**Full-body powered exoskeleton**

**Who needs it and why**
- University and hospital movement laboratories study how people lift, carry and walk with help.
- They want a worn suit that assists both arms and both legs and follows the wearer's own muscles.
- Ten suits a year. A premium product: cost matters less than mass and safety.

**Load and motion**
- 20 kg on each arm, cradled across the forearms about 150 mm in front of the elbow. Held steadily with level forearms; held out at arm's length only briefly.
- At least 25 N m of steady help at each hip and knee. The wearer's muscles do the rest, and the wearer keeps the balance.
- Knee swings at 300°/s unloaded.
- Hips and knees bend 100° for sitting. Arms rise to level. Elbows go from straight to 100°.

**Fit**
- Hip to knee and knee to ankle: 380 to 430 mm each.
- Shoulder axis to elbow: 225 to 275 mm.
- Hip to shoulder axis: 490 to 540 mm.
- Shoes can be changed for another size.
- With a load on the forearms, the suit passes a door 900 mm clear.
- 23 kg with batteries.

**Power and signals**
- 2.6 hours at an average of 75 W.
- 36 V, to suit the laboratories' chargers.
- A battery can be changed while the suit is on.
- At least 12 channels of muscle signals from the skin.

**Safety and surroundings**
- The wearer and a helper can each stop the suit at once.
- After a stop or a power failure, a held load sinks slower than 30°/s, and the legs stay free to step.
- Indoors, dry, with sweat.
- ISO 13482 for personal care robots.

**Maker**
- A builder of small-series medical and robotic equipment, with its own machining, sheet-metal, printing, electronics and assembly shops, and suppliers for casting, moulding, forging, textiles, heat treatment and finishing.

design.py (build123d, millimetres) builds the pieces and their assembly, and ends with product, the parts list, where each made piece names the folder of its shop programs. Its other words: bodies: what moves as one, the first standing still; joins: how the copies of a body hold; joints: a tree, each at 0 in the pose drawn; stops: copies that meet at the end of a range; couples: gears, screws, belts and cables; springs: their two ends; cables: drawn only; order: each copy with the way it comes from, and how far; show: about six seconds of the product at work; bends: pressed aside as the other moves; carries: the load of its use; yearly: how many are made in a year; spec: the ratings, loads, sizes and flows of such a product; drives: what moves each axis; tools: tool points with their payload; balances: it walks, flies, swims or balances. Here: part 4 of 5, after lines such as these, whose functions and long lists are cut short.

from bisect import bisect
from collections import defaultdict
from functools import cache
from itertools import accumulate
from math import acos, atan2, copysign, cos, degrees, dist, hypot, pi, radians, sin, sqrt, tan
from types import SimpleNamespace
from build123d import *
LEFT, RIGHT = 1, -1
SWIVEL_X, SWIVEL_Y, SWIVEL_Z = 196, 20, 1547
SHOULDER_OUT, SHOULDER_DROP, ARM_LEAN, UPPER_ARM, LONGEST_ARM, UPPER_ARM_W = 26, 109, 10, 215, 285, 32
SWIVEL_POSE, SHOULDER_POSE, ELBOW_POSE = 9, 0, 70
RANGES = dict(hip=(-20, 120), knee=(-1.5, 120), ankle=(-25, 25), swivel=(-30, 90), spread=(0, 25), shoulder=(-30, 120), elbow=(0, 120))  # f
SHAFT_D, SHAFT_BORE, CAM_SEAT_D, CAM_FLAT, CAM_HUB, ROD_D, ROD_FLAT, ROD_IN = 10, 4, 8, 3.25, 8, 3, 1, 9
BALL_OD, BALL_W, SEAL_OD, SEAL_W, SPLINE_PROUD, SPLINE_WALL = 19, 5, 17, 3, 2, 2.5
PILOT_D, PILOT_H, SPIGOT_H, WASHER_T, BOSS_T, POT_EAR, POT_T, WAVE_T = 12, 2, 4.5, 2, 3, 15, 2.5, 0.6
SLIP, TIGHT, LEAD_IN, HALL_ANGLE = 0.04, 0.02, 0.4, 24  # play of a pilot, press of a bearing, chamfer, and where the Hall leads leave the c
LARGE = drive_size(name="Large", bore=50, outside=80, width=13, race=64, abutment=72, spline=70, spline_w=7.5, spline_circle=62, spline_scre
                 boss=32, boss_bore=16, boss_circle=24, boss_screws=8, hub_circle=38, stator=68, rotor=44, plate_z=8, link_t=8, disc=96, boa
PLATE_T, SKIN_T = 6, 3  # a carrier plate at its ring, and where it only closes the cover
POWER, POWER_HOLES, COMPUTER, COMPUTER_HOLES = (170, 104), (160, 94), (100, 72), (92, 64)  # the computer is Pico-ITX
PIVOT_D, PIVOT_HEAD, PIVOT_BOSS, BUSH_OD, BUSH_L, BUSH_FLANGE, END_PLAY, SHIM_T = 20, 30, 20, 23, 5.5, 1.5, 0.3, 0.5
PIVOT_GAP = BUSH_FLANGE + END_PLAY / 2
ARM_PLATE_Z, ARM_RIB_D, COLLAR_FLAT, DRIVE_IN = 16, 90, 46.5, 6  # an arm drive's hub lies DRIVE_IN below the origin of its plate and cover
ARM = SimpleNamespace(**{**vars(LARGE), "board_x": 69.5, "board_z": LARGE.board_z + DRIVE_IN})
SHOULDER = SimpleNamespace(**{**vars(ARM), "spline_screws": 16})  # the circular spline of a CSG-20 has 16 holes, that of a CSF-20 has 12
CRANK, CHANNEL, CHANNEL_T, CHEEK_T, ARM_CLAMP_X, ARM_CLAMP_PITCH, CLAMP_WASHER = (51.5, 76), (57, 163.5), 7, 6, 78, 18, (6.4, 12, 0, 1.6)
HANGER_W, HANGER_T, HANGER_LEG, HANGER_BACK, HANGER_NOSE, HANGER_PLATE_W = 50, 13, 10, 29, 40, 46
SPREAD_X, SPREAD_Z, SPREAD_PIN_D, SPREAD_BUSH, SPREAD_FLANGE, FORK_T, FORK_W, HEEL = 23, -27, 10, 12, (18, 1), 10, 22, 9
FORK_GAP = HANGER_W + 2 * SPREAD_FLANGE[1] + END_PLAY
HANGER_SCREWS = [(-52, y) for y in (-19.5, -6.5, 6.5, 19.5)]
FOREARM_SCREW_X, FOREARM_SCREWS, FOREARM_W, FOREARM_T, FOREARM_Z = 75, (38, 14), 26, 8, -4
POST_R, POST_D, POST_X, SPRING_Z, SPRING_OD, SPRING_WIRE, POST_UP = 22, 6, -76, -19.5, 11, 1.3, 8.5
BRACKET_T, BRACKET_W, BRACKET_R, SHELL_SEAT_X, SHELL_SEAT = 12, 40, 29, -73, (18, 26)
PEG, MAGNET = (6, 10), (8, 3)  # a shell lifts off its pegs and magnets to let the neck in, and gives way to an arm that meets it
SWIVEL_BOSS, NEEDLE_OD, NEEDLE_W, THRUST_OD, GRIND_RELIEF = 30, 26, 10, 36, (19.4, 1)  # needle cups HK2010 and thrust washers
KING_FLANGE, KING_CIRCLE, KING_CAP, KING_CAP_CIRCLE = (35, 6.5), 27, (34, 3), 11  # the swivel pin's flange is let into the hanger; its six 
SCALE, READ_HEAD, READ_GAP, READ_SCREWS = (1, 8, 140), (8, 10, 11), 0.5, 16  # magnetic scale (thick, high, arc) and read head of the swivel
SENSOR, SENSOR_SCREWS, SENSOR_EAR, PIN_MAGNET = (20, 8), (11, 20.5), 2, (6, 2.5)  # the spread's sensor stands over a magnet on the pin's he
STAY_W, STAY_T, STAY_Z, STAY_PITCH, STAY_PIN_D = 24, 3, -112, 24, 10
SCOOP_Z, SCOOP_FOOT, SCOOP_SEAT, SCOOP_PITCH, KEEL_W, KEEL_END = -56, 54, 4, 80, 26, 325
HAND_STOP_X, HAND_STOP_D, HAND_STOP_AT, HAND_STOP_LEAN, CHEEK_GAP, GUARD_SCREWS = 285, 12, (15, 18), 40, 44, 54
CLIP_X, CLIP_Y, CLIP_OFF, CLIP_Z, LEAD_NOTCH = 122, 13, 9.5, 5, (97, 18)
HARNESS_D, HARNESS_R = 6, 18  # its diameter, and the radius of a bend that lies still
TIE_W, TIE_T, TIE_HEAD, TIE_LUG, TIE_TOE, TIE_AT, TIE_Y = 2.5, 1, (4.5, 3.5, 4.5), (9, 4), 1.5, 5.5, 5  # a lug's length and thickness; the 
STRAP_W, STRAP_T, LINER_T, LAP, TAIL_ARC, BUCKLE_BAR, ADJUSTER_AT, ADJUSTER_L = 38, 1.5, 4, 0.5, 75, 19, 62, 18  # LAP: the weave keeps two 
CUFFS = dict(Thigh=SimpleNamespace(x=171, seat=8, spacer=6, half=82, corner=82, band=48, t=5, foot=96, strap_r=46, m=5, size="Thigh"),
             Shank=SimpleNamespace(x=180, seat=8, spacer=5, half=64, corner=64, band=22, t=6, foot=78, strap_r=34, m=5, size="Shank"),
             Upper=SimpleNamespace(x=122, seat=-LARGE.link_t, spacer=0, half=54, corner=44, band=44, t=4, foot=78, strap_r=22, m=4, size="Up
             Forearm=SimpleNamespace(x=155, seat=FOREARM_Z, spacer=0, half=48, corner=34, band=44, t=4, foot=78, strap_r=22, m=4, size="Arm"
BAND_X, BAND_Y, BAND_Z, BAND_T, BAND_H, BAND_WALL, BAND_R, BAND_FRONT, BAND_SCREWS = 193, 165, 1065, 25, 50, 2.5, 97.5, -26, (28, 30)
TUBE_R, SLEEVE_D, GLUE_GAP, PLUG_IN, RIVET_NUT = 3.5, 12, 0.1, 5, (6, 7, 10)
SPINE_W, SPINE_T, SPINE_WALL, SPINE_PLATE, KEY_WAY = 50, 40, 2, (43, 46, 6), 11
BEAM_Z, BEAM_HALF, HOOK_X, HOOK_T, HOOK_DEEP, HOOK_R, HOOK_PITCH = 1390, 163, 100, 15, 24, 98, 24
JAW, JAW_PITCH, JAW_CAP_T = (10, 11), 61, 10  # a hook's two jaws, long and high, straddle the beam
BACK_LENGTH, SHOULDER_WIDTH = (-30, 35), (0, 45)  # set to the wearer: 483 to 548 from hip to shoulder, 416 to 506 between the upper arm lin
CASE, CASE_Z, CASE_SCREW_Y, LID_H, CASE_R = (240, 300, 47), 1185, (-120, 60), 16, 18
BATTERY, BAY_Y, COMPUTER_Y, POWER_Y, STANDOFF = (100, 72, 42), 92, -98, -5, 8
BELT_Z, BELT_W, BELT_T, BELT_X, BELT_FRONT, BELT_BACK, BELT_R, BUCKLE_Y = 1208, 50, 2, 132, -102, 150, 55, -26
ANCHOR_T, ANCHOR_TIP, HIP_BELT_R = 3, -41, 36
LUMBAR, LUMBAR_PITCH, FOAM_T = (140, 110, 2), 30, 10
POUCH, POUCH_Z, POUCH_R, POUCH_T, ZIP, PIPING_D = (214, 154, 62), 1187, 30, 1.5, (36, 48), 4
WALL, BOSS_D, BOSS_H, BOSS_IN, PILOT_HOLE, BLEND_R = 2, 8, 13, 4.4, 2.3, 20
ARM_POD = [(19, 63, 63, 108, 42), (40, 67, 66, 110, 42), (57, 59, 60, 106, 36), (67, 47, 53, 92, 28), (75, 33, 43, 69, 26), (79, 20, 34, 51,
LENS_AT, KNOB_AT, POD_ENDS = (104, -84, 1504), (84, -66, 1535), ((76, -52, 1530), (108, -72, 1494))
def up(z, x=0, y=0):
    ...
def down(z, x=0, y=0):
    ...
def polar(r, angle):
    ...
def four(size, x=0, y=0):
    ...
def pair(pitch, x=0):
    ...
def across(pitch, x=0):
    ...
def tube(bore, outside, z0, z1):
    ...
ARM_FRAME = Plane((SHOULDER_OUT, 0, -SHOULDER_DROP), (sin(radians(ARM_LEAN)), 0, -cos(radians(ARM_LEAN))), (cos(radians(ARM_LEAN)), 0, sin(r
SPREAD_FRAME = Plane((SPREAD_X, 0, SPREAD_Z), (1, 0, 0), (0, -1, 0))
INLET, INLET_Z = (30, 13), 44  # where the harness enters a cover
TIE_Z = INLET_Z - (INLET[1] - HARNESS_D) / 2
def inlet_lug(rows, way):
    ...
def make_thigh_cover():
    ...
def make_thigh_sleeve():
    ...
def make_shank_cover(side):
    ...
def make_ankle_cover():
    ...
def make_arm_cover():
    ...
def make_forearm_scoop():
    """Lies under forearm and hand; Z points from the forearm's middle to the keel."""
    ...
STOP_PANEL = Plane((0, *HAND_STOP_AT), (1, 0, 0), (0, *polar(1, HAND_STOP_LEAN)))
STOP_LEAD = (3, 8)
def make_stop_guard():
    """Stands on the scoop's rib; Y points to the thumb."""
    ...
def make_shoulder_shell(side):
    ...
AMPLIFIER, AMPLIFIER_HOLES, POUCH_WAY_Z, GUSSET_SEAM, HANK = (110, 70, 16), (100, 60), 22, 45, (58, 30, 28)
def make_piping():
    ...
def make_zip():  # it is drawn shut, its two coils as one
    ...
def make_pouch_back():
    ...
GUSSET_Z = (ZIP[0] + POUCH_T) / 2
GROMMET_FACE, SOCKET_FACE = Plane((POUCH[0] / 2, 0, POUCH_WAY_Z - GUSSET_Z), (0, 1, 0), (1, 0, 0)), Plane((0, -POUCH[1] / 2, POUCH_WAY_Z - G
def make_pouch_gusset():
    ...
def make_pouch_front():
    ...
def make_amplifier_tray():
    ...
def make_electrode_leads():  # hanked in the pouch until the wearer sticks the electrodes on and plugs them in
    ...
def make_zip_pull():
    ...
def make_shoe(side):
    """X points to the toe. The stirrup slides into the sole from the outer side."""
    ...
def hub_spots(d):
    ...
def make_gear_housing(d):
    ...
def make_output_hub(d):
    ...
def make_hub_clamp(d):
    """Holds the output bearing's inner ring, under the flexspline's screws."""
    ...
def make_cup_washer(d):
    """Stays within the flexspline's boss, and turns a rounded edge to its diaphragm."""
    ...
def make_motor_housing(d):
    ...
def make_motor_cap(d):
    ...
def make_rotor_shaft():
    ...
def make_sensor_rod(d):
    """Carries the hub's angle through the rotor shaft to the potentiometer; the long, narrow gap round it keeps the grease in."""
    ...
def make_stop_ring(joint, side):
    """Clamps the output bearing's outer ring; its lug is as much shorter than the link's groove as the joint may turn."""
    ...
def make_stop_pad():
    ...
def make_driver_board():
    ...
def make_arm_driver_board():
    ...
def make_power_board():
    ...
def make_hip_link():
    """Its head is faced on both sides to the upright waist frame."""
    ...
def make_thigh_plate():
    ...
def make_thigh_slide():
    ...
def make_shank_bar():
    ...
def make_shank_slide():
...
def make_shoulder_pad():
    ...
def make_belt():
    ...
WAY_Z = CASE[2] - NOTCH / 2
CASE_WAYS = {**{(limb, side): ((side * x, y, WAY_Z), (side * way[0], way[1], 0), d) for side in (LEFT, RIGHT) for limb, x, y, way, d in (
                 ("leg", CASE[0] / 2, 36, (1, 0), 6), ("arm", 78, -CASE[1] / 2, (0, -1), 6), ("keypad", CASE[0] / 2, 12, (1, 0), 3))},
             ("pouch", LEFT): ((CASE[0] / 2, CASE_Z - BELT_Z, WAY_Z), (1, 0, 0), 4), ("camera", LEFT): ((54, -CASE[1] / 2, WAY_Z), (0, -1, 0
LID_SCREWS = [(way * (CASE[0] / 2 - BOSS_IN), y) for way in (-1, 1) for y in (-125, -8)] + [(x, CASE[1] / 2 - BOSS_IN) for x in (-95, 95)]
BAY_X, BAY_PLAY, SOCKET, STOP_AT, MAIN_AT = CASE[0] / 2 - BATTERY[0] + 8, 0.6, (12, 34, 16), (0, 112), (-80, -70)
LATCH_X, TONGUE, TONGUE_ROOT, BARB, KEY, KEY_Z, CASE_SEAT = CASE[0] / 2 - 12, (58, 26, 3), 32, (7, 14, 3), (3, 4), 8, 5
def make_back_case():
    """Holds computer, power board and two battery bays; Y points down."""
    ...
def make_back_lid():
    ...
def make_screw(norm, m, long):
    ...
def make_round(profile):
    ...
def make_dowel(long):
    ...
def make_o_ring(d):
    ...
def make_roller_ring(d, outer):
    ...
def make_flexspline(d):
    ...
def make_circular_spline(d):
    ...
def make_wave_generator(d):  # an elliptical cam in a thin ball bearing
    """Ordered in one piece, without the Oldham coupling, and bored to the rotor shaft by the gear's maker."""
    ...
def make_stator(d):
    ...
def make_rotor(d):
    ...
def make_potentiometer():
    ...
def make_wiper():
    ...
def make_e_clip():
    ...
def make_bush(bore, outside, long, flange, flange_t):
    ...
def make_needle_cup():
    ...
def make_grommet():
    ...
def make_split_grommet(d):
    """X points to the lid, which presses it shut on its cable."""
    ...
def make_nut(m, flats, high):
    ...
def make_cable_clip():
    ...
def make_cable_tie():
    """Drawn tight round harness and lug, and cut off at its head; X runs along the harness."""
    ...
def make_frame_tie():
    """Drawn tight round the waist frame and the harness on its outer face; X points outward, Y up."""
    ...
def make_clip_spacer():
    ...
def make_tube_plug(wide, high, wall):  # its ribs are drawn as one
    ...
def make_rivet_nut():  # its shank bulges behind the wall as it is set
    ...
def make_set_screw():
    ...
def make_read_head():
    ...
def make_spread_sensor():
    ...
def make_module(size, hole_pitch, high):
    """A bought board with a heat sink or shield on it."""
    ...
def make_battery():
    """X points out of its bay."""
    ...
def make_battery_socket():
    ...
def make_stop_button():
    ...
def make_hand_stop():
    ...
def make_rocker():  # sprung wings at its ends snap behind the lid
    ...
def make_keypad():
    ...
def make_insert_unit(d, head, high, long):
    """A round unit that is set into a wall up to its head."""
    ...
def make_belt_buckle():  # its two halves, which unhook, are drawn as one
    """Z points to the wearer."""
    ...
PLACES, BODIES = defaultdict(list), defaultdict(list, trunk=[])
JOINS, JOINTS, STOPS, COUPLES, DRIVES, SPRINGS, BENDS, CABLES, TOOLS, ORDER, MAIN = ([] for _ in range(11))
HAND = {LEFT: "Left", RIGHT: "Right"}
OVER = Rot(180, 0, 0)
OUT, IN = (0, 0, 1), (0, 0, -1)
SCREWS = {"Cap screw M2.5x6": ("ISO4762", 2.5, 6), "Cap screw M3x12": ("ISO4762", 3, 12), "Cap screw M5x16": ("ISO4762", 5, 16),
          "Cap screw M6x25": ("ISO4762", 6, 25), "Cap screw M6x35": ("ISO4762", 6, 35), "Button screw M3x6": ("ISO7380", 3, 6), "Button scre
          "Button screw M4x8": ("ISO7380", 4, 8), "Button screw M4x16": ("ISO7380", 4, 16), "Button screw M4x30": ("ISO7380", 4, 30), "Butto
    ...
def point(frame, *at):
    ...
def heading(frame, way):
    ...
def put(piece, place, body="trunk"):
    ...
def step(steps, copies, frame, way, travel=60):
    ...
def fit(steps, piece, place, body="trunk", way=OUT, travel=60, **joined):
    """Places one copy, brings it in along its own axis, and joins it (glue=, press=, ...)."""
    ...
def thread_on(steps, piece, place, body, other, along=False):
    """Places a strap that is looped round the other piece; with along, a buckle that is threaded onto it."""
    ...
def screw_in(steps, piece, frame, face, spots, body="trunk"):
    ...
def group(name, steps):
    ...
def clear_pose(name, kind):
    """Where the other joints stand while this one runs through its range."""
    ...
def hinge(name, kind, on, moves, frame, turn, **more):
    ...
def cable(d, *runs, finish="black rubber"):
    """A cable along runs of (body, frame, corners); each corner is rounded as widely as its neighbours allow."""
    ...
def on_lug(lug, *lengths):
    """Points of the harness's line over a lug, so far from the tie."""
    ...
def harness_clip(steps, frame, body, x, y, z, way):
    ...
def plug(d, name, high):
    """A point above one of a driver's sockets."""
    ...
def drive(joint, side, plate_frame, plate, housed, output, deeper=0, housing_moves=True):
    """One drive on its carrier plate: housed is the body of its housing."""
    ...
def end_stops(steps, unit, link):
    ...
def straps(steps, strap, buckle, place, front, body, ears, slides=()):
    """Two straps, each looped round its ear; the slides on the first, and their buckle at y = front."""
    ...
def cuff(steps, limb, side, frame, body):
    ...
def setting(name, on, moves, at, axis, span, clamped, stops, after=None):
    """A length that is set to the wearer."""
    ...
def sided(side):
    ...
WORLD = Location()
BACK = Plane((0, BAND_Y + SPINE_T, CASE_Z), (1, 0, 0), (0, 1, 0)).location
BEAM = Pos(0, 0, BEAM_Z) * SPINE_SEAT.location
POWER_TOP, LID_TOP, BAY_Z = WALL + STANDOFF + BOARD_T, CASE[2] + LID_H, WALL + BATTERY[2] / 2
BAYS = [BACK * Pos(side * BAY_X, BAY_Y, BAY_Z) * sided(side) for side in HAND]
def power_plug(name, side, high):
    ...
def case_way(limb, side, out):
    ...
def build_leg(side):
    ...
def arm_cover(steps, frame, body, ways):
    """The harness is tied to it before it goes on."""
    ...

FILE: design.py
def build_arm(side, beam):
    hand = HAND[side].lower()
    swivel_body, unit_body, upper_arm, lower_arm, forearm = (f"{hand} {link}" for link in ("hanger", "shoulder unit", "upper arm", "upper arm slide", "forearm"))
    rest = Pos(side * SWIVEL_X, SWIVEL_Y, SWIVEL_Z) * sided(side)
    swivel, seat = rest * Rot(0, 0, -side * SWIVEL_POSE), rest * Pos(0, 0, PIVOT_GAP)
    shoulder = swivel * ARM_FRAME.location
    arm = shoulder * Rot(0, 0, -side * SHOULDER_POSE)
    arm_end = arm * Pos(UPPER_ARM, 0, 0)
    elbow = arm_end * Rot(0, 0, -side * ELBOW_POSE)
    elbow_plate = elbow * Pos(0, 0, DRIVE_IN)

    carrier, jaws = f"{hand} shoulder hook", BEAM * Pos(side * HOOK_X, 0)
    hook_place = Plane((side * HOOK_X, BAND_Y - BAND_T, BEAM_Z), (0, -1, 0), (-1, 0, 0)).location
    hook = fit(MAIN, "Shoulder hook", hook_place, carrier, (1, 0, 0))
    cap = fit(MAIN, "Hook cap", jaws, carrier)
    screw_in(MAIN, "Cap screw M6x35", jaws, up(JAW_CAP_T), across(JAW_PITCH), carrier)
    ends = screw_in(MAIN, "Tapping screw 2.9x9.5", BEAM, up(0), [(side * x, 0) for x in WIDTH_STOPS], "shoulder beam")
    setting(f"{hand} shoulder width", "shoulder beam", carrier, point(jaws, 0, 0, -BAND_T / 2), [side, 0, 0], SHOULDER_WIDTH, [beam, hook], [[cap, screw] for screw in ends])
    fit(MAIN, "Shoulder pad", hook_place * Pos(HOOK_R, HOOK_TOP - HOOK_R) * Rot(0, 0, 94), carrier, (-1, -1, 0), glue=hook)
    bracket = fit(MAIN, f"{HAND[side]} swivel bracket", seat, carrier)
    screw_in(MAIN, "Cap screw M6x25", seat, up(BRACKET_T), across(HOOK_PITCH, HOOK_X - SWIVEL_X), carrier)
    fit(MAIN, "Spring post", rest * Pos(POST_X, 0, 0), carrier, IN, press=bracket)
    scale_place = seat * Pos(0, 0, BRACKET_T / 2) * Rot(0, 0, -(side * sum(RANGES["swivel"]) + SCALE[2]) / 2)
    fit(MAIN, "Swivel scale", scale_place, carrier, (*polar(1, SCALE[2] / 2), 0), glue=bracket)
    under, over = seat * OVER, seat * Pos(0, 0, SWIVEL_BOSS)
    fit(MAIN, "Needle bearing", under, carrier, press=bracket)
    fit(MAIN, "Needle spacer", seat * Pos(0, 0, NEEDLE_W), carrier)
    fit(MAIN, "Needle bearing", over, carrier, press=bracket)
    for face in (under, over):
        fit(MAIN, "Thrust washer", face, carrier)

    knuckle, rear_face, hanger_steps = swivel * SPREAD_FRAME.location, swivel * FORK_FACES[side].location, []
    hanger = fit(hanger_steps, "Hanger", swivel, swivel_body)
    fit(hanger_steps, "Swivel pin", swivel, swivel_body)
    screw_in(hanger_steps, "Sunk screw M5x12", swivel, down(-HANGER_T), KING_SCREWS, swivel_body)
    post = fit(hanger_steps, "Spring post", swivel * Pos(-POST_R, 0, 0), swivel_body, press=hanger)
    for turned_over in (WORLD, OVER):
        face = knuckle * turned_over * Pos(0, 0, -FORK_GAP / 2)
        bush = put("Spread bush", face, swivel_body)
        hanger_steps.append({"put": [bush], "path": [heading(face, (0, 0, 20)), [0, 0, -60]]})
        JOINS.append([bush, hanger, "press"])
    leaf = fit(hanger_steps, "Hanger leaf", knuckle, unit_body, (0, -1, 0))
    pin = fit(hanger_steps, "Spread pin", rear_face, unit_body, travel=90)
    fit(hanger_steps, "Shaft clip", rear_face * Pos(0, 0, -SPREAD_PIN_L - 0.95) * Rot(0, 0, 90), unit_body, (-1, 0, 0))
    fit(hanger_steps, "Set screw M3x4", knuckle * SET_SCREW_FACE.offset((SPREAD_PIN_D - SLIP) / 2 - HEEL).location, unit_body, travel=12)
    fit(hanger_steps, "Sensor magnet", rear_face * Pos(0, 0, 2), unit_body, glue=pin)
    fit(hanger_steps, "Spread sensor", rear_face, swivel_body)
    screw_in(hanger_steps, "Cap screw M2.5x6", rear_face, up(SENSOR_EAR), SENSOR_SPOTS, swivel_body)
    fit(hanger_steps, "Swivel sensor", swivel * Pos(READ_X, 0), swivel_body)
    screw_in(hanger_steps, "Cap screw M2.5x6", swivel, up(SENSOR_EAR), across(READ_SCREWS, READ_X), swivel_body)
    step(MAIN, group(f"{hand} hanger", hanger_steps), WORLD, IN)
    fit(MAIN, "Swivel cap", swivel * Pos(0, 0, SWIVEL_L), swivel_body)
    screw_in(MAIN, "Sunk screw M4x10", swivel, up(SWIVEL_L + KING_CAP[1]), KING_CAP_SCREWS, swivel_body)
    span = hinge(f"{hand} swivel", "swivel", carrier, swivel_body, rest, -side)  # upright, so no weight turns it; the wearer's arm leads it against the return spring
    STOPS.extend({"joint": f"{hand} swivel", "at": end, "between": [post, bracket]} for end in span)
    span = hinge(f"{hand} spread", "spread", swivel_body, unit_body, knuckle, 1)  # the wearer's arm lifts it, and its weight brings it back onto its stop
    STOPS.extend({"joint": f"{hand} spread", "at": end, "between": [leaf, hanger]} for end in span)

    shell_steps = []
    shell = fit(shell_steps, f"{HAND[side]} shoulder shell", WORLD, carrier)
    if side == LEFT:
        for piece, at in (("Camera", LENS_AT), ("Microphone", KNOB_AT)):
            fit(shell_steps, piece, Plane(at, (1, 0, 0), (0, -1, 0)).location, carrier, glue=shell)
    for x, y in shell_spots(side)[1:3]:
        face = seat * Pos(x, y, BRACKET_T)
        JOINS.append([fit(shell_steps, "Magnet", face, carrier, IN, glue=shell), fit(MAIN, "Magnet", face * OVER, carrier, IN, glue=bracket), "magnet"])
    step(MAIN, group(f"{hand} shell", shell_steps), WORLD, OUT, 180)

    shoulder_drive = drive("shoulder", side, shoulder, "Shoulder plate", unit_body, upper_arm, DRIVE_IN, housing_moves=False)
    elbow_drive = drive("elbow", side, elbow_plate, "Elbow plate", forearm, lower_arm, DRIVE_IN)
    fit(elbow_drive.steps, "Forearm bar", elbow, forearm, (1, 0, 0), 80)
    screw_in(elbow_drive.steps, "Button screw M5x16", elbow_plate, down(ARM_PLATE_Z - 10), four(FOREARM_SCREWS, FOREARM_SCREW_X), forearm)
    arm_cover(elbow_drive.steps, elbow_plate, forearm, [side])

    steps, clamp_spots = [], pair(ARM_CLAMP_PITCH, ARM_CLAMP_X)
    link = fit(steps, "Upper arm link", arm, upper_arm)
    harness_clip(steps, arm, upper_arm, CLIP_X, side * CLIP_Y, CHANNEL_T, side)
    slide = fit(steps, "Upper arm slide", arm_end, lower_arm, IN)
    for x, y in clamp_spots:
        fit(steps, "Washer M6", arm * Pos(x, y, CHANNEL_T), lower_arm)
    screws = screw_in(steps, "Button screw M6x16", arm, up(CHANNEL_T + CLAMP_WASHER[3]), clamp_spots, lower_arm)
    setting(f"{hand} arm length", upper_arm, lower_arm, point(arm, sum(CHANNEL) / 2, 0, -LARGE.link_t / 2), heading(arm, (1, 0, 0)), [0, LONGEST_ARM - UPPER_ARM], [link, slide],
            [[screw, link] for screw in screws], clear_pose(hand, "arm"))
    for unit, held in ((shoulder_drive, link), (elbow_drive, slide)):
        end_stops(steps, unit, held)
        step(steps, group(unit.name + " drive", unit.steps), arm, OUT, 100)
        screw_in(steps, "Sunk screw M5x16", unit.link, down(-LARGE.link_t), hub_spots(LARGE), unit.output)
    cuff(steps, "Upper", side, arm, lower_arm)
    cradle = cuff(steps, "Forearm", side, elbow, forearm)
    fit(steps, "Forearm stay", elbow * Pos(0, 0, STAY_Z + STAY_T + 1), forearm, IN)
    screw_in(steps, "Button screw M3x6", elbow, down(STAY_Z + 1), pair(STAY_PITCH, CUFFS["Forearm"].x), forearm)
    fit(steps, "Upper stay", arm_end * Pos(0, 0, STAY_Z) * Rot(0, 0, 180), lower_arm, IN)
    screw_in(steps, "Button screw M3x6", arm, down(STAY_Z - JOGGLE - STAY_T), pair(STAY_PITCH, CUFFS["Upper"].x), lower_arm)
    fit(steps, "Stay pivot", elbow * Pos(0, 0, STAY_Z + 1) * OVER, forearm)
    screw_in(steps, "Button screw M4x8", elbow, up(STAY_Z + STAY_T + 1), [(0, 0)], forearm)
    keel, scoop_steps = elbow * Plane((0, 0, SCOOP_Z), (1, 0, 0), (0, side, 0)).location, []
    guard, guard_steps = keel * Plane((HAND_STOP_X, 0, SCOOP_FOOT), (side, 0, 0), (0, 0, -1)).location, []
    fit(guard_steps, "Stop guard", guard, forearm)
    fit(guard_steps, "Hand stop button", guard * STOP_PANEL.location, forearm)
    fit(guard_steps, "Hand stop nut", guard * STOP_PANEL.offset(-SKIN_T).location * OVER, forearm)
    fit(scoop_steps, "Forearm scoop", keel, forearm)
    step(scoop_steps, group(f"{hand} stop", guard_steps), guard, OUT)
    screw_in(scoop_steps, "Tapping screw 2.9x9.5", keel, up(SCOOP_FOOT + SKIN_T), pair(GUARD_SCREWS, HAND_STOP_X), forearm)
    step(steps, group(f"{hand} scoop", scoop_steps), keel, OUT)
    screw_in(steps, "Button screw M4x8", keel, up(SCOOP_FOOT + SCOOP_SEAT), pair(SCOOP_PITCH, CUFFS["Forearm"].x), forearm)
    MAIN.append({"put": group(f"{hand} arm", steps), "path": [heading(shoulder, (15, 0, 0)), [side * 300, 0, 0]]})
    screw_in(MAIN, "Cap screw M5x16", shoulder, up(ARM_PLATE_Z + PLATE_T), HANGER_SCREWS, unit_body)
    arm_cover(MAIN, shoulder, unit_body, [side, -side])
    TOOLS.append({"on": cradle, "at": point(elbow, CUFFS["Forearm"].x, side * (SCOOP_FOOT - CUFFS["Forearm"].t), SCOOP_Z), "payload_kg": 20})

    fixed, moving = (rest * Pos(POST_X, 0, SPRING_Z)).position, (swivel * Pos(-POST_R, 0, SPRING_Z)).position
    along = (moving - fixed).normalized()
    start = (fixed + moving) / 2 - along * SPRING_L / 2
    spring = put("Return spring", Plane(start, z_dir=along).location, carrier)
    step(MAIN, [spring], WORLD, IN, 40)
    SPRINGS.append({"copy": spring, "from": [carrier, list(start)], "to": [swivel_body, list(start + along * SPRING_L)]})

    rear, front = ("a", "b")[::side]
    behind = lambda ats: [(x, side * y, z) for x, y, z in ats]
    socket_at = lambda name, high: plug(ARM, name, high - DRIVE_IN)
    tied = lambda way, *lengths: on_lug(inlet_lug(ARM_POD, side * way), *lengths)
    inside = lambda way, socket: (tied(way, -6, 1) + behind([(-40, TIE_Y * way, TIE_Z), (-40, 35 * way, INLET_Z), (-12, 50 * way, 48), (28, 46 * way, 53)])
                                  + [socket_at(socket, 31), socket_at(socket, 10)])
    clip = lambda x: (CLIP_X + x, CLIP_Y + CLIP_OFF, CHANNEL_T + CLIP_Z)
    cable(HARNESS_D, ("trunk", BACK, [power_plug("arm", side, 8), power_plug("arm", side, WAY_Z - POWER_TOP), *(case_way("arm", side, out) for out in (-80, 3, 80))]),
          ("trunk", WORLD, [(side * 85, 268, 1550), (side * 205, 200, 1566), (side * 240, 88, 1526)]),  # the loop for swivel, spread, back length and shoulder width
          (unit_body, shoulder, tied(1, -32) + inside(1, rear)))
    cable(HARNESS_D, (unit_body, shoulder, inside(-1, front)[::-1] + tied(-1, -42) + behind([(-86, 84, INLET_Z), (-4, 140, 14)])),
          (upper_arm, arm, behind([(84, 122, CHANNEL_T + CLIP_Z), *map(clip, (-30, -7, 7, 36)), (CLIP_X, 128, 16)])),
          (forearm, elbow_plate, behind([(-166, 10, 34)]) + tied(1, -36) + inside(1, rear)))
    notch = lambda z: (LEAD_NOTCH[0] + 1, -LEAD_NOTCH[1], z)
    cable(3, (forearm, elbow_plate, [socket_at(front, 10), socket_at(front, 28)] + behind([(80, -18, 55), notch(46), notch(10), notch(-12)])),
          (forearm, keel, behind([(96, -52, 26), (112, -44, 42), (182, -44, 42), (208, -42, 40)])),
          (forearm, guard, [(-side * x, STOP_LEAD[0] + y, STOP_LEAD[1]) for x, y in ((50, 5), (16, 5), (4, 0))]))
    cable(1.5, (swivel_body, swivel, behind([(READ_X, 5, 8), (READ_X, 20, 8), (SPREAD_X, 42, 8), (SPREAD_X, 42, SPREAD_Z + SENSOR[0] / 2)])))
    cable(2, (swivel_body, rear_face, [(0, -SENSOR[0] / 2, 6), (0, -20, 6)]),
          (unit_body, shoulder, behind([(-66, 60, 14), (-82, 44, 40), (-82, 11, INLET_Z), (-50, 11, INLET_Z), (-42, 36, 38), (-12, 54, 38), (24, 46, 47), (70, 6, 48)])
           + [socket_at("sole", 21), socket_at("sole", 4)]))


def sleeves(steps, seat, tube_copy, body):
    for x, y in four(BAND_SCREWS):
        fit(steps, "Frame sleeve", seat * Pos(x, y, -BAND_WALL) * OVER, body, travel=30, glue=tube_copy)


def build_trunk():
    fore = lambda y, z: Plane((0, y, z), (1, 0, 0), (0, -1, 0))
    waist, foot = Pos(0, 0, BAND_Z), Pos(0, BAND_Y, BAND_Z)
    frame = fit(MAIN, "Waist frame", waist)
    for seat in (SPINE_SEAT, *HIP_SEATS.values()):
        sleeves(MAIN, waist * seat.location, frame, "trunk")
    spine_steps, beam_steps = [], []
    spine, beam = fit(spine_steps, "Spine", foot), fit(beam_steps, "Shoulder beam", BEAM, "shoulder beam")
    sleeves(beam_steps, BEAM, beam, "shoulder beam")
    for side in HAND:
        fit(MAIN, "Tube plug", waist * Plane((side * (BAND_X - BAND_T / 2), BAND_FRONT, 0), (0, 0, 1), (0, -1, 0)).location, press=frame)
        fit(beam_steps, "Tube plug", BEAM * Plane((side * BEAM_HALF, 0, -BAND_T / 2), (0, 1, 0), (side, 0, 0)).location, "shoulder beam", press=beam)
    for face, spots in ((SPINE_FRONT, LUMBAR_NUTS), (SPINE_BACK, CASE_NUTS)):
        for x, y in spots:
            fit(spine_steps, "Rivet nut", foot * face.location * Pos(x, y), crimp=spine)
    for name, steps, seat, body, way, mouth in (("spine", spine_steps, waist * SPINE_SEAT.location, "trunk", OUT, 1), ("beam", beam_steps, BEAM, "shoulder beam", IN, -1)):
        step(MAIN, group(name, steps), seat, way)
        fit(MAIN, "Spine plate", seat * Pos(0, 0, SPINE_WALL), body, (0, mouth, 0), 100)
        screws = screw_in(MAIN, "Cap screw M6x25", seat, up(SPINE_WALL + SPINE_PLATE[2]), four(BAND_SCREWS), body)
    setting("back length", "trunk", "shoulder beam", point(BEAM, 0, 0, 0), [0, 0, 1], BACK_LENGTH, [spine, beam], [[screws[1], spine], [screws[0], spine]],
            {"left spread": 12, "right spread": 12})
    fit(MAIN, "Spine plug", foot * Pos(0, SPINE_T / 2, SPINE_L - BAND_H / 2), press=spine)
    fit(MAIN, "Back pad", fore(BAND_Y - BAND_T, BEAM_Z).location, "shoulder beam", glue=beam)
    for place in FRAME_TIES.values():  # they lie under the hip pad, and are drawn tight when the legs' harnesses are laid
        thread_on(MAIN, "Frame tie", place, "trunk", frame)
    fit(MAIN, "Hip pad", Pos(0, 0, BAND_Z), way=(0, -1, 0), travel=200, glue=frame)
    anchors = []
    for side in HAND:
        place = Plane((side * (BAND_X - BAND_T - ANCHOR_T / 2), 0, BAND_Z), (0, 1, 0), (-side, 0, 0)).location
        anchors.append(fit(MAIN, "Belt anchor", place, way=(-1, 0, 0), travel=80))
        screw_in(MAIN, "Button screw M6x12", place, up(ANCHOR_T / 2), ANCHOR_SCREWS)
    straps(MAIN, "Hip belt", "Hip belt buckle", Pos(0, 0, BAND_Z), ANCHOR_TIP - HIP_BELT_R, "trunk", anchors)

    case = fit(MAIN, "Back case", BACK)
    screw_in(MAIN, "Button screw M4x16", BACK, up(CASE_SEAT), [(x, y) for x, _ in pair(LUMBAR_PITCH) for y in CASE_SCREW_Y])
    for at, way, d in CASE_WAYS.values():
        fit(MAIN, f"Split grommet {d}", BACK * Plane(at, (0, 0, 1), way).location, way=(1, 0, 0), travel=30)
    for piece, y, pitch in (("Power board", POWER_Y, POWER_HOLES), ("Main computer", COMPUTER_Y, COMPUTER_HOLES)):
        fit(MAIN, piece, BACK * Pos(0, y, WALL + STANDOFF))
        screw_in(MAIN, "Tapping screw 2.9x9.5", BACK, up(POWER_TOP), four(pitch, 0, y))
    for bay in BAYS:
        socket = put("Battery socket", bay)
        MAIN.append({"put": [socket], "path": [heading(bay, (-5, 0, 0)), heading(bay, (0, 0, 70))]})
        JOINS.append([socket, case, "glue"])

    fit(MAIN, "Lumbar block", fore(BAND_Y, BELT_Z).location)
    belt = fit(MAIN, "Waist belt", Pos(0, 0, BELT_Z), way=(0, -1, 0), travel=200)
    lumbar = fit(MAIN, "Lumbar plate", fore(BELT_BACK - BELT_T, BELT_Z).location, way=(0, 1, 0), travel=90)
    screw_in(MAIN, "Button screw M4x30", WORLD, fore(BELT_BACK - BELT_T - LUMBAR[2], BELT_Z), pair(LUMBAR_PITCH))
    pad = put("Lumbar pad", fore(BELT_BACK - BELT_T - LUMBAR[2], BELT_Z).location)
    MAIN.append({"put": [pad], "path": [[0, -60, 0], [0, 0, 300]]})
    JOINS.append([pad, lumbar, "glue"])
    thread_on(MAIN, "Belt buckle", Plane((-BELT_X, BUCKLE_Y, BELT_Z), (0, 1, 0), (1, 0, 0)).location, "trunk", belt, along=True)
    front, pouch_steps = fore(BELT_FRONT - BELT_T, POUCH_Z).location, []
    rim, floor = front * Pos(0, 0, GUSSET_Z), front * Pos(0, 0, POUCH_T)
    back = fit(pouch_steps, "Pouch back", front)
    gusset = fit(pouch_steps, "Pouch gusset", rim, sew=back)
    fit(pouch_steps, "Piping", front, way=IN, sew=gusset)
    fit(pouch_steps, "Grommet", rim * GROMMET_FACE.location, travel=20)
    fit(pouch_steps, "Electrode socket", rim * SOCKET_FACE.location)
    fit(pouch_steps, "Socket nut", rim * SOCKET_FACE.offset(-POUCH_T).location * OVER, travel=25)
    fit(pouch_steps, "Amplifier tray", floor, glue=back)
    fit(pouch_steps, "Electrode amplifier", floor * Pos(0, 0, WALL + STANDOFF))
    screw_in(pouch_steps, "Tapping screw 2.9x9.5", floor, up(POWER_TOP), four(AMPLIFIER_HOLES))
    fit(pouch_steps, "Electrode leads", floor * Pos(44, POUCH_T + (HANK[1] - POUCH[1]) / 2, 1), rests=gusset)
    zip_tape = put("Zip", front)
    pulls = [put("Zip pull", front * Plane((-POUCH[0] / 2 - 1, y, sum(ZIP) / 2), (0, -1, 0), (-1, 0, 0)).location * Rot(0, 0, swing)) for y, swing in ((-18, 28), (-34, 0))]
    step(pouch_steps, [zip_tape, *pulls], front, OUT)
    JOINS.append([zip_tape, gusset, "sew"])
    lid = fit(pouch_steps, "Pouch front", front, sew=zip_tape)
    fit(pouch_steps, "Piping", front * Pos(0, 0, POUCH[2] - 9), sew=lid)
    step(MAIN, group("pouch", pouch_steps), front, OUT)
    JOINS.append([back, belt, "sew"])

    port = lambda side, y: (side * (COMPUTER[0] / 2 - 12), COMPUTER_Y + y, 16)
    for side in HAND:
        fit(MAIN, "Assist keypad", Plane((side * BAND_X, 40, BAND_Z), (0, side, 0), (side, 0, 0)).location, glue=frame)
        x = side * (BAY_X - SOCKET[0] / 2 - 2)
        cable(5, ("trunk", BACK, [(x, BAY_Y - SOCKET[1] / 2, BAY_Z), (x, BAY_Y - 32, BAY_Z), power_plug("battery", side, 36), power_plug("battery", side, 8)]))
        cable(2, ("trunk", BACK, [(x, BAY_Y - SOCKET[1] / 2, BAY_Z + 5), (x, BAY_Y - 24, BAY_Z + 5), power_plug("thermistor", side, 22), power_plug("thermistor", side, 7)]))
        cable(3, ("trunk", BACK, [port(side, 18), (side * 92, COMPUTER_Y + 18, 16), *(case_way("keypad", side, out) for out in (-24, -6, 4, 30))]),
              ("trunk", WORLD, [(side * (BAND_X + 4), 120, BAND_Z), (side * (BAND_X + 4), 53, BAND_Z)]))
    cable(3, ("trunk", BACK, [(0, STOP_AT[1] - 7, LID_TOP - 22), power_plug("stop", 1, LID_TOP - 22 - POWER_TOP), power_plug("stop", 1, 7)]))
    cable(3, ("trunk", BACK, [(MAIN_AT[0] + 3.9, MAIN_AT[1], LID_TOP - 15), power_plug("main", 1, LID_TOP - 15 - POWER_TOP), power_plug("main", 1, 7)]))
    stud = (LUMBAR_PITCH / 2, CASE_SCREW_Y[1])
    cable(1.5, ("trunk", BACK, [power_plug("frame", 1, 0), power_plug("frame", 1, 9), (*stud, POWER_TOP + 9), (*stud, CASE_SEAT + 2)]))
    cable(3.5, ("trunk", BACK, [power_plug("computer", 1, 7), power_plug("computer", 1, 28), (0, COMPUTER_Y + 31, POWER_TOP + 28), (0, COMPUTER_Y + 31, POWER_TOP)]))
    cable(4, ("trunk", BACK, [port(LEFT, 6), (100, COMPUTER_Y + 6, 16), *(case_way("pouch", LEFT, out) for out in (-20, -6, 4, 22))]),
          ("trunk", WORLD, [(BELT_X + 3, 90, BELT_Z), (BELT_X + 3, -60, BELT_Z)]),
          ("trunk", front, [(x, 0, POUCH_WAY_Z) for x in (POUCH[0] / 2 + 24, POUCH[0] / 2 + 3, AMPLIFIER[0] / 2 - 12)]))
    cable(4, ("trunk", front, [(0, 10 - AMPLIFIER[1] / 2, 17), (0, -42, 17), (0, -52, POUCH_WAY_Z), (0, 16 - POUCH[1] / 2, POUCH_WAY_Z)]))
    lead = [(84, 40, 1540), (84, 112, 1500), (78, 122, 1426), (70, 185, 1424)]
    cable(3, ("left shoulder hook", WORLD, [(LENS_AT[0], LENS_AT[1] + 22, LENS_AT[2]), (LENS_AT[0], LENS_AT[1] + 50, LENS_AT[2]), (82, -12, 1532), *lead]),
          ("trunk", WORLD, [(40, 275, 1440)]),
          ("trunk", BACK, [case_way("camera", LEFT, 40), case_way("camera", LEFT, -20), (62, COMPUTER_Y - 12, 18), port(LEFT, -12)]))
    cable(3, ("left shoulder hook", WORLD, [(KNOB_AT[0], KNOB_AT[1] + 12, KNOB_AT[2]), (KNOB_AT[0], KNOB_AT[1] + 36, KNOB_AT[2]), (LENS_AT[0], LENS_AT[1] + 48, LENS_AT[2] + 3),
                                 (LENS_AT[0], LENS_AT[1] + 22, LENS_AT[2] + 3)]))
    return case, beam


def close_back_unit(case):
    """Last, when the limbs' harnesses are plugged in."""
    lid_steps = []
    lid = fit(lid_steps, "Back lid", BACK * Pos(0, 0, CASE[2]))
    fit(lid_steps, "Emergency stop button", BACK * Pos(*STOP_AT, LID_TOP))
    fit(lid_steps, "Button nut", BACK * Pos(*STOP_AT, LID_TOP - WALL) * OVER)
    fit(lid_steps, "Main switch", BACK * Pos(*MAIN_AT, LID_TOP), snap=lid)
    step(MAIN, group("lid", lid_steps), BACK, OUT)
    screw_in(MAIN, "Tapping screw 2.9x13", BACK, up(CASE[2] + SKIN_T), LID_SCREWS)
    for bay in BAYS:  # each pack has its own relay, so one may be changed while the other runs the suit
        fit(MAIN, "Battery pack", bay, way=(1, 0, 0), travel=120, snap=case)


back_case, shoulder_beam = build_trunk()
for limb_side in HAND:
    build_leg(limb_side)
    build_arm(limb_side, shoulder_beam)
close_back_unit(back_case)


def copies(piece, shape):
    return [place * shape for place in PLACES[piece]]


if __name__ == "__main__":
    assembly = Compound(children=[
        *copies("Large gear housing", make_gear_housing(LARGE)),  # Large gear housing
        *copies("Shoulder gear housing", make_gear_housing(SHOULDER)),  # Shoulder gear housing
        *copies("Large output hub", make_output_hub(LARGE)),  # Large output hub
        *copies("Large hub clamp", make_hub_clamp(LARGE)),  # Large hub clamp
        *copies("Large motor housing", make_motor_housing(LARGE)),  # Large motor housing
        *copies("Large motor cap", make_motor_cap(LARGE)),  # Large motor cap
        *copies("Large cup washer", make_cup_washer(LARGE)),  # Large cup washer
        *copies("Large sensor rod", make_sensor_rod(LARGE)),  # Large sensor rod
        *copies("Large roller bearing inner ring", make_roller_ring(LARGE, False)),  # Large roller bearing inner ring
        *copies("Large roller bearing outer ring", make_roller_ring(LARGE, True)),  # Large roller bearing outer ring
        *copies("Large motor stator", make_stator(LARGE)),  # Large motor stator
        *copies("Large motor rotor", make_rotor(LARGE)),  # Large motor rotor
        *copies("Large O ring", make_o_ring(LARGE)),  # Large O ring
        *copies("Large flexspline", make_flexspline(LARGE)),  # Large flexspline
        *copies("Large circular spline", make_circular_spline(LARGE)),  # Large circular spline
        *copies("Large wave generator", make_wave_generator(LARGE)),  # Large wave generator
        *copies("Knee flexspline", make_flexspline(LARGE)),  # Knee flexspline
        *copies("Knee circular spline", make_circular_spline(LARGE)),  # Knee circular spline
        *copies("Knee wave generator", make_wave_generator(LARGE)),  # Knee wave generator
        *copies("Shoulder flexspline", make_flexspline(LARGE)),  # Shoulder flexspline
        *copies("Shoulder circular spline", make_circular_spline(SHOULDER)),  # Shoulder circular spline
        *copies("Shoulder wave generator", make_wave_generator(LARGE)),  # Shoulder wave generator
        *copies("Rotor shaft", make_rotor_shaft()),  # Rotor shaft
        *copies("Left hip stop ring", make_stop_ring("hip", LEFT)),  # Left hip stop ring
        *copies("Right hip stop ring", make_stop_ring("hip", RIGHT)),  # Right hip stop ring
        *copies("Left knee stop ring", make_stop_ring("knee", LEFT)),  # Left knee stop ring
        *copies("Right knee stop ring", make_stop_ring("knee", RIGHT)),  # Right knee stop ring
        *copies("Left shoulder stop ring", make_stop_ring("shoulder", LEFT)),  # Left shoulder stop ring
        *copies("Right shoulder stop ring", make_stop_ring("shoulder", RIGHT)),  # Right shoulder stop ring
        *copies("Left elbow stop ring", make_stop_ring("elbow", LEFT)),  # Left elbow stop ring
        *copies("Right elbow stop ring", make_stop_ring("elbow", RIGHT)),  # Right elbow stop ring
        *copies("Stop pad", make_stop_pad()),  # Stop pad
        *copies("Driver board", make_driver_board()),  # Driver board
        *copies("Arm driver board", make_arm_driver_board()),  # Arm driver board
        *copies("Power board", make_power_board()),  # Power board
        *copies("Rotor bearing inner ring", make_round(tube(SHAFT_D, 12.9, 0, BALL_W))),  # Rotor bearing inner ring
        *copies("Rotor bearing outer ring", make_round(tube(13, BALL_OD, 0, BALL_W))),  # Rotor bearing outer ring
        *copies("Lip seal", make_round(tube(SHAFT_D, SEAL_OD + 0.15, 0, SEAL_W))),  # Lip seal
        *copies("Wave washer", make_round(tube(15.5, BALL_OD - 0.4, 0, WAVE_T))),  # Wave washer
        *copies("Ankle wave spring washer", make_round(tube(PIVOT_D + 0.5, PIVOT_HEAD - 2, 0, ANKLE_WAVE_T + 2 * TIGHT))),  # Ankle wave spring washer
        *copies("Ankle shim", make_round(tube(PIVOT_D + 0.1, PIVOT_HEAD - 2, 0, SHIM_T))),  # Ankle shim
        *copies("Needle bearing", make_needle_cup()),  # Needle bearing
        *copies("Thrust washer", make_round(tube(PIVOT_D + 0.2, THRUST_OD, 0, BUSH_FLANGE))),  # Thrust washer
        *copies("Shaft clip", make_e_clip()),  # Shaft clip
        *copies("Potentiometer", make_potentiometer()),  # Potentiometer
        *copies("Potentiometer wiper", make_wiper()),  # Potentiometer wiper
        *copies("Ankle stop pin", make_dowel(20)),  # Ankle stop pin
        *copies("Hip link", make_hip_link()),  # Hip link
        *copies("Thigh plate", make_thigh_plate()),  # Thigh plate
        *copies("Thigh slide", make_thigh_slide()),  # Thigh slide
        *copies("Shank bar", make_shank_bar()),  # Shank bar
        *copies("Shank slide", make_shank_slide()),  # Shank slide
        *copies("Clamp plate", make_clamp_plate()),  # Clamp plate

        *copies("Upper arm link", make_upper_arm_link()),  # Upper arm link
        *copies("Upper arm slide", make_upper_arm_slide()),  # Upper arm slide
        *copies("Forearm bar", make_forearm_bar()),  # Forearm bar
        *copies("Hanger", make_hanger()),  # Hanger
        *copies("Hanger leaf", make_hanger_leaf()),  # Hanger leaf
        *copies("Spine", make_spine()),  # Spine
        *copies("Shoulder beam", make_shoulder_beam()),  # Shoulder beam
        *copies("Shoulder hook", make_shoulder_hook()),  # Shoulder hook
        *copies("Hook cap", make_hook_cap()),  # Hook cap
        *copies("Spine plate", make_spine_plate()),  # Spine plate
        *copies("Frame sleeve", make_frame_sleeve()),  # Frame sleeve
        *copies("Rivet nut", make_rivet_nut()),  # Rivet nut
        *copies("Tube plug", make_tube_plug(BAND_H, BAND_T, BAND_WALL)),  # Tube plug
        *copies("Spine plug", make_tube_plug(SPINE_W, SPINE_T, SPINE_WALL)),  # Spine plug
        *copies("Shoulder plate", make_arm_plate("shoulder")),  # Shoulder plate
        *copies("Elbow plate", make_arm_plate("elbow")),  # Elbow plate
        *copies("Waist frame", make_waist_frame()),  # Waist frame
        *copies("Belt anchor", make_belt_anchor()),  # Belt anchor
        *copies("Stirrup", make_stirrup()),  # Stirrup
        *copies("Upper stay", make_upper_stay()),  # Upper stay
        *copies("Forearm stay", make_forearm_stay()),  # Forearm stay
        *copies("Swivel pin", make_swivel_pin()),  # Swivel pin
        *copies("Swivel cap", make_swivel_cap()),  # Swivel cap
        *copies("Swivel scale", make_band(BRACKET_R, *SCALE)),  # Swivel scale
        *copies("Swivel sensor", make_read_head()),  # Swivel sensor
        *copies("Spread sensor", make_spread_sensor()),  # Spread sensor
        *copies("Sensor magnet", make_round(tube(0, PIN_MAGNET[0], 0, PIN_MAGNET[1]))),  # Sensor magnet
        *copies("Set screw M3x4", make_set_screw()),  # Set screw M3x4
        *copies("Spring post", make_spring_post()),  # Spring post
        *copies("Pivot pin", make_pivot_pin()),  # Pivot pin
        *copies("Spread pin", make_spread_pin()),  # Spread pin
        *copies("Stay pivot", make_stay_pivot()),  # Stay pivot
        *copies("Needle spacer", make_needle_spacer()),  # Needle spacer
        *copies("Return spring", make_return_spring()),  # Return spring
        *copies("Pivot bush", make_bush(PIVOT_D, BUSH_OD, BUSH_L, PIVOT_HEAD, BUSH_FLANGE)),  # Pivot bush
        *copies("Spread bush", make_bush(SPREAD_PIN_D, SPREAD_BUSH, FORK_T - 1, *SPREAD_FLANGE)),  # Spread bush
        *copies("Washer M6", make_round(tube(*CLAMP_WASHER))),  # Washer M6
        *copies("Magnet", make_round(tube(0, MAGNET[0], 0, MAGNET[1]))),  # Magnet
        *copies("Thigh cover", make_thigh_cover()),  # Thigh cover
        *copies("Thigh sleeve", make_thigh_sleeve()),  # Thigh sleeve
        *copies("Ankle cover", make_ankle_cover()),  # Ankle cover
        *copies("Arm cover", make_arm_cover()),  # Arm cover
        *copies("Forearm scoop", make_forearm_scoop()),  # Forearm scoop
        *copies("Stop guard", make_stop_guard()),  # Stop guard
        *copies("Left swivel bracket", make_swivel_bracket(LEFT)),  # Left swivel bracket
        *copies("Left shank cover", make_shank_cover(LEFT)),  # Left shank cover
        *copies("Left shoulder shell", make_shoulder_shell(LEFT)),  # Left shoulder shell
        *copies("Left shoe", make_shoe(LEFT)),  # Left shoe
        *copies("Right swivel bracket", make_swivel_bracket(RIGHT)),  # Right swivel bracket
        *copies("Right shank cover", make_shank_cover(RIGHT)),  # Right shank cover
        *copies("Right shoulder shell", make_shoulder_shell(RIGHT)),  # Right shoulder shell
        *copies("Right shoe", make_shoe(RIGHT)),  # Right shoe
        *copies("Sole force sensor", make_round(tube(0, 25, 0, 1.5))),  # Sole force sensor
        *copies("Thigh cuff", make_cuff("Thigh")),  # Thigh cuff
        *copies("Shank cuff", make_cuff("Shank")),  # Shank cuff
        *copies("Upper cuff", make_cuff("Upper")),  # Upper cuff
        *copies("Forearm cuff", make_cuff("Forearm")),  # Forearm cuff
        *copies("Thigh cuff block", make_cuff_block("Thigh")),  # Thigh cuff block
        *copies("Shank cuff block", make_cuff_block("Shank")),  # Shank cuff block
        *copies("Thigh strap", make_strap("Thigh")),  # Thigh strap
        *copies("Thigh liner", make_liner("Thigh")),  # Thigh liner
        *copies("Cuff buckle", make_buckle(STRAP_W)),  # Cuff buckle
        *copies("Thigh adjuster", make_adjuster("Thigh")),  # Thigh adjuster
        *copies("Shank strap", make_strap("Shank")),  # Shank strap
        *copies("Shank liner", make_liner("Shank")),  # Shank liner
        *copies("Shank adjuster", make_adjuster("Shank")),  # Shank adjuster
        *copies("Upper arm strap", make_strap("Upper")),  # Upper arm strap
        *copies("Upper arm liner", make_liner("Upper")),  # Upper arm liner
        *copies("Arm strap", make_strap("Forearm")),  # Arm strap
        *copies("Arm liner", make_liner("Forearm")),  # Arm liner
        *copies("Arm adjuster", make_adjuster("Upper")),  # Arm adjuster
        *copies("Pouch back", make_pouch_back()),  # Pouch back
        *copies("Pouch gusset", make_pouch_gusset()),  # Pouch gusset
        *copies("Pouch front", make_pouch_front()),  # Pouch front
        *copies("Amplifier tray", make_amplifier_tray()),  # Amplifier tray
        *copies("Piping", make_piping()),  # Piping
        *copies("Zip", make_zip()),  # Zip
        *copies("Back case", make_back_case()),  # Back case
        *copies("Back lid", make_back_lid()),  # Back lid
        *copies("Lumbar plate", make_lumbar_plate()),  # Lumbar plate
        *copies("Lumbar block", make_lumbar_block()),  # Lumbar block
        *copies("Lumbar pad", make_lumbar_pad()),  # Lumbar pad
        *copies("Back pad", make_back_pad()),  # Back pad
        *copies("Shoulder pad", make_shoulder_pad()),  # Shoulder pad
        *copies("Hip pad", make_hip_pad()),  # Hip pad
        *copies("Hip belt", make_hip_belt()),  # Hip belt
        *copies("Hip belt buckle", make_buckle(BELT_W)),  # Hip belt buckle
        *copies("Waist belt", make_belt()),  # Waist belt
        *copies("Belt buckle", make_belt_buckle()),  # Belt buckle
        *copies("Zip pull", make_zip_pull()),  # Zip pull
        *copies("Grommet", make_grommet()),  # Grommet
        *copies("Cable clip", make_cable_clip()),  # Cable clip
        *copies("Cable tie", make_cable_tie()),  # Cable tie
        *copies("Frame tie", make_frame_tie()),  # Frame tie
        *copies("Clip spacer", make_clip_spacer()),  # Clip spacer
        *copies("Main computer", make_module(COMPUTER, COMPUTER_HOLES, 20)),  # Main computer
        *copies("Electrode amplifier", make_module(AMPLIFIER, AMPLIFIER_HOLES, AMPLIFIER[2])),  # Electrode amplifier
        *copies("Electrode leads", make_electrode_leads()),  # Electrode leads
        *copies("Battery pack", make_battery()),  # Battery pack
        *copies("Battery socket", make_battery_socket()),  # Battery socket
        *copies("Emergency stop button", make_stop_button()),  # Emergency stop button
        *copies("Button nut", make_nut(16, 20, 4)),  # Button nut
        *copies("Hand stop button", make_hand_stop()),  # Hand stop button
        *copies("Hand stop nut", make_nut(HAND_STOP_D, 14, 3)),  # Hand stop nut
        *copies("Split grommet 3", make_split_grommet(3)),  # Split grommet 3
        *copies("Split grommet 4", make_split_grommet(4)),  # Split grommet 4
        *copies("Split grommet 6", make_split_grommet(6)),  # Split grommet 6
        *copies("Main switch", make_rocker()),  # Main switch
        *copies("Assist keypad", make_keypad()),  # Assist keypad
        *copies("Camera", make_insert_unit(12, 17, 9, 22)),  # Camera
        *copies("Microphone", make_insert_unit(8, 13, 9, 12)),  # Microphone
        *copies("Electrode socket", make_insert_unit(14, 18, 2, 16)),  # Electrode socket
        *copies("Socket nut", make_nut(14, 17, 3)),  # Socket nut
        *copies("Cap screw M2.5x6", make_screw(*SCREWS["Cap screw M2.5x6"])),  # Cap screw M2.5x6
        *copies("Cap screw M3x12", make_screw(*SCREWS["Cap screw M3x12"])),  # Cap screw M3x12
        *copies("Cap screw M5x16", make_screw(*SCREWS["Cap screw M5x16"])),  # Cap screw M5x16
        *copies("Cap screw M6x25", make_screw(*SCREWS["Cap screw M6x25"])),  # Cap screw M6x25
        *copies("Cap screw M6x35", make_screw(*SCREWS["Cap screw M6x35"])),  # Cap screw M6x35
        *copies("Button screw M3x6", make_screw(*SCREWS["Button screw M3x6"])),  # Button screw M3x6
        *copies("Button screw M3x30", make_screw(*SCREWS["Button screw M3x30"])),  # Button screw M3x30
        *copies("Button screw M4x8", make_screw(*SCREWS["Button screw M4x8"])),  # Button screw M4x8
        *copies("Button screw M4x16", make_screw(*SCREWS["Button screw M4x16"])),  # Button screw M4x16
        *copies("Button screw M4x30", make_screw(*SCREWS["Button screw M4x30"])),  # Button screw M4x30
        *copies("Button screw M5x12", make_screw(*SCREWS["Button screw M5x12"])),  # Button screw M5x12
        *copies("Button screw M5x16", make_screw(*SCREWS["Button screw M5x16"])),  # Button screw M5x16
        *copies("Button screw M6x12", make_screw(*SCREWS["Button screw M6x12"])),  # Button screw M6x12
        *copies("Button screw M6x16", make_screw(*SCREWS["Button screw M6x16"])),  # Button screw M6x16
        *copies("Button screw M6x30", make_screw(*SCREWS["Button screw M6x30"])),  # Button screw M6x30
        *copies("Button screw M10x25, thread lock", make_screw(*SCREWS["Button screw M10x25, thread lock"])),  # Button screw M10x25, thread lock
        *copies("Sunk screw M3x12", make_screw(*SCREWS["Sunk screw M3x12"])),  # Sunk screw M3x12
        *copies("Sunk screw M4x10", make_screw(*SCREWS["Sunk screw M4x10"])),  # Sunk screw M4x10
        *copies("Sunk screw M5x12", make_screw(*SCREWS["Sunk screw M5x12"])),  # Sunk screw M5x12
        *copies("Sunk screw M5x16", make_screw(*SCREWS["Sunk screw M5x16"])),  # Sunk screw M5x16
        *copies("Sunk screw M5x20", make_screw(*SCREWS["Sunk screw M5x20"])),  # Sunk screw M5x20
        *copies("Tapping screw 2.9x9.5", make_screw(*SCREWS["Tapping screw 2.9x9.5"])),  # Tapping screw 2.9x9.5
        *copies("Tapping screw 2.9x13", make_screw(*SCREWS["Tapping screw 2.9x13"])),  # Tapping screw 2.9x13
        *copies("Tapping screw 2.9x19", make_screw(*SCREWS["Tapping screw 2.9x19"])),  # Tapping screw 2.9x19
        *copies("Sunk tapping screw 2.9x13", make_screw(*SCREWS["Sunk tapping screw 2.9x13"])),  # Sunk tapping screw 2.9x13
    ])

AL7075, SS303, ANODISED, RED, SILVER = "aluminium 7075-T6", "stainless steel 303", "black anodised", "#a3101f paint", "#aeb4c0 leather"


def made(piece, material, finish):
    return {piece: {"folder": piece.lower().replace(" ", "_"), "material": material, "finish": finish}}


def both(**angles):
    return {f"{hand} {joint}": angle for joint, angle in angles.items() for hand in ("left", "right")}


product = {
    "name": "Full-body powered exoskeleton",
    "yearly": 10,
    "pieces": {
        **made("Large gear housing", AL7075, ANODISED),
        **made("Shoulder gear housing", AL7075, ANODISED),
        **made("Large output hub", AL7075, ANODISED),
        **made("Large hub clamp", AL7075, ANODISED),
        **made("Large motor housing", AL7075, ANODISED),
        **made("Large motor cap", AL7075, ANODISED),
        **made("Large cup washer", "stainless steel 304", "stainless steel"),
        **made("Large sensor rod", SS303, "stainless steel"),
        "Large roller bearing inner ring": dict(bought="crossed roller bearing RB5013 UU, 50 x 80 x 13, sealed", grams=70, finish="steel"),
        "Large roller bearing outer ring": dict(bought="crossed roller bearing RB5013 UU, 50 x 80 x 13, sealed", grams=200, finish="steel"),
        "Large motor stator": dict(bought="frameless brushless motor 68 x 8, 36 V 250 W, 0.067 N m/A, 5100 rpm idle, 0.55 N m rated, 1.4 N m peak, with Hall sensors and thermistor", grams=140, finish="copper"),
        "Large motor rotor": dict(bought="frameless brushless motor 68 x 8, 36 V 250 W, 0.067 N m/A, 5100 rpm idle, 0.55 N m rated, 1.4 N m peak, with Hall sensors and thermistor", grams=48, finish="steel"),
        "Large O ring": dict(bought="ORING 70x1"),
        "Large flexspline": dict(bought="strain wave gear set CSF-20-100-2A-SP, size 20, 100:1, one-piece wave generator with 8 mm D-bore", grams=42, finish="steel"),
        "Large circular spline": dict(bought="strain wave gear set CSF-20-100-2A-SP, size 20, 100:1, one-piece wave generator with 8 mm D-bore", grams=108, finish="steel"),
        "Large wave generator": dict(bought="strain wave gear set CSF-20-100-2A-SP, size 20, 100:1, one-piece wave generator with 8 mm D-bore", grams=110, finish="steel"),
        "Knee flexspline": dict(bought="strain wave gear set CSF-20-80-2A-SP, size 20, 80:1, one-piece wave generator with 8 mm D-bore", grams=42, finish="steel"),
        "Knee circular spline": dict(bought="strain wave gear set CSF-20-80-2A-SP, size 20, 80:1, one-piece wave generator with 8 mm D-bore", grams=108, finish="steel"),
        "Knee wave generator": dict(bought="strain wave gear set CSF-20-80-2A-SP, size 20, 80:1, one-piece wave generator with 8 mm D-bore", grams=110, finish="steel"),
        "Shoulder flexspline": dict(bought="strain wave gear set CSG-20-160-2A-SP, size 20, 160:1, one-piece wave generator with 8 mm D-bore", grams=42, finish="steel"),
        "Shoulder circular spline": dict(bought="strain wave gear set CSG-20-160-2A-SP, size 20, 160:1, one-piece wave generator with 8 mm D-bore", grams=108, finish="steel"),
        "Shoulder wave generator": dict(bought="strain wave gear set CSG-20-160-2A-SP, size 20, 160:1, one-piece wave generator with 8 mm D-bore", grams=110, finish="steel"),
        **made("Rotor shaft", SS303, "stainless steel"),
        **made("Left hip stop ring", AL7075, ANODISED),
        **made("Right hip stop ring", AL7075, ANODISED),
        **made("Left knee stop ring", AL7075, ANODISED),
        **made("Right knee stop ring", AL7075, ANODISED),
        **made("Left shoulder stop ring", AL7075, ANODISED),
        **made("Right shoulder stop ring", AL7075, ANODISED),
        **made("Left elbow stop ring", AL7075, ANODISED),
        **made("Right elbow stop ring", AL7075, ANODISED),
        **made("Stop pad", "rubber NBR", "black rubber"),
        **made("Driver board", "FR4", "green plastic"),
        **made("Arm driver board", "FR4", "green plastic"),
        **made("Power board", "FR4", "green plastic"),
        "Rotor bearing inner ring": dict(bought="BEARING 6800"),
        "Rotor bearing outer ring": dict(bought="BEARING 6800"),
        "Lip seal": dict(bought="shaft lip seal 10 x 17 x 3", grams=1, finish="black rubber", material="rubber NBR"),
        "Wave washer": dict(bought="wave spring washer for a 19 mm bearing", grams=0.3, finish="steel"),
        "Ankle wave spring washer": dict(bought="wave spring washer 20.5 x 28 x 0.5, 1.45 high when free, 200 N as fitted", grams=1, finish="steel"),
        "Ankle shim": dict(bought="shim washer DIN 988, 20 x 28 x 0.5", grams=1, finish="steel"),
        "Needle bearing": dict(bought="drawn cup needle bearing HK2010, 20 x 26 x 10, greased", grams=12, finish="steel"),
        "Thrust washer": dict(bought="polymer thrust washer 20 x 36 x 1.5", grams=1.5, finish="dark grey plastic"),
        "Shaft clip": dict(bought="DIN6799 7"),
        "Potentiometer": dict(bought="hollow-shaft potentiometer 10 k, joint angle sensor", grams=2, finish="blue plastic"),
        "Potentiometer wiper": dict(bought="hollow-shaft potentiometer 10 k, joint angle sensor", grams=0.3, finish="blue plastic"),
        "Ankle stop pin": dict(bought="hardened dowel pin ISO 8734, 5 m6 x 20", grams=3, finish="steel", material="bearing steel 100Cr6"),
        **made("Hip link", AL7075, ANODISED),
        **made("Thigh plate", AL7075, ANODISED),
        **made("Thigh slide", AL7075, ANODISED),
        **made("Shank bar", AL7075, ANODISED),
        **made("Shank slide", AL7075, ANODISED),
        **made("Clamp plate", AL7075, ANODISED),
        **made("Upper arm link", AL7075, ANODISED),
        **made("Upper arm slide", AL7075, ANODISED),
        **made("Forearm bar", AL7075, ANODISED),
        **made("Hanger", AL7075, ANODISED),
        **made("Hanger leaf", AL7075, ANODISED),
        **made("Spine", "aluminium 6061-T6", ANODISED),
        **made("Shoulder beam", "aluminium 6061-T6", ANODISED),
        **made("Shoulder hook", AL7075, ANODISED),
        **made("Hook cap", AL7075, ANODISED),
        **made("Spine plate", AL7075, ANODISED),
        **made("Frame sleeve", AL7075, ANODISED),
        "Rivet nut": dict(bought="blind rivet nut M4, small countersunk head", grams=1.3, finish="zinc steel", threads=[{"male": False, "d": 4, "pitch": 0.7, "from": [0, 0, 0], "to": [0, 0, -RIVET_NUT[2]]}]),
        "Tube plug": dict(bought="ribbed end plug for tube 50 x 25", grams=4, finish="black plastic", material="LDPE"),
        "Spine plug": dict(bought="ribbed end plug for tube 50 x 40", grams=6, finish="black plastic", material="LDPE"),
        **made("Shoulder plate", AL7075, ANODISED),
        **made("Elbow plate", AL7075, ANODISED),
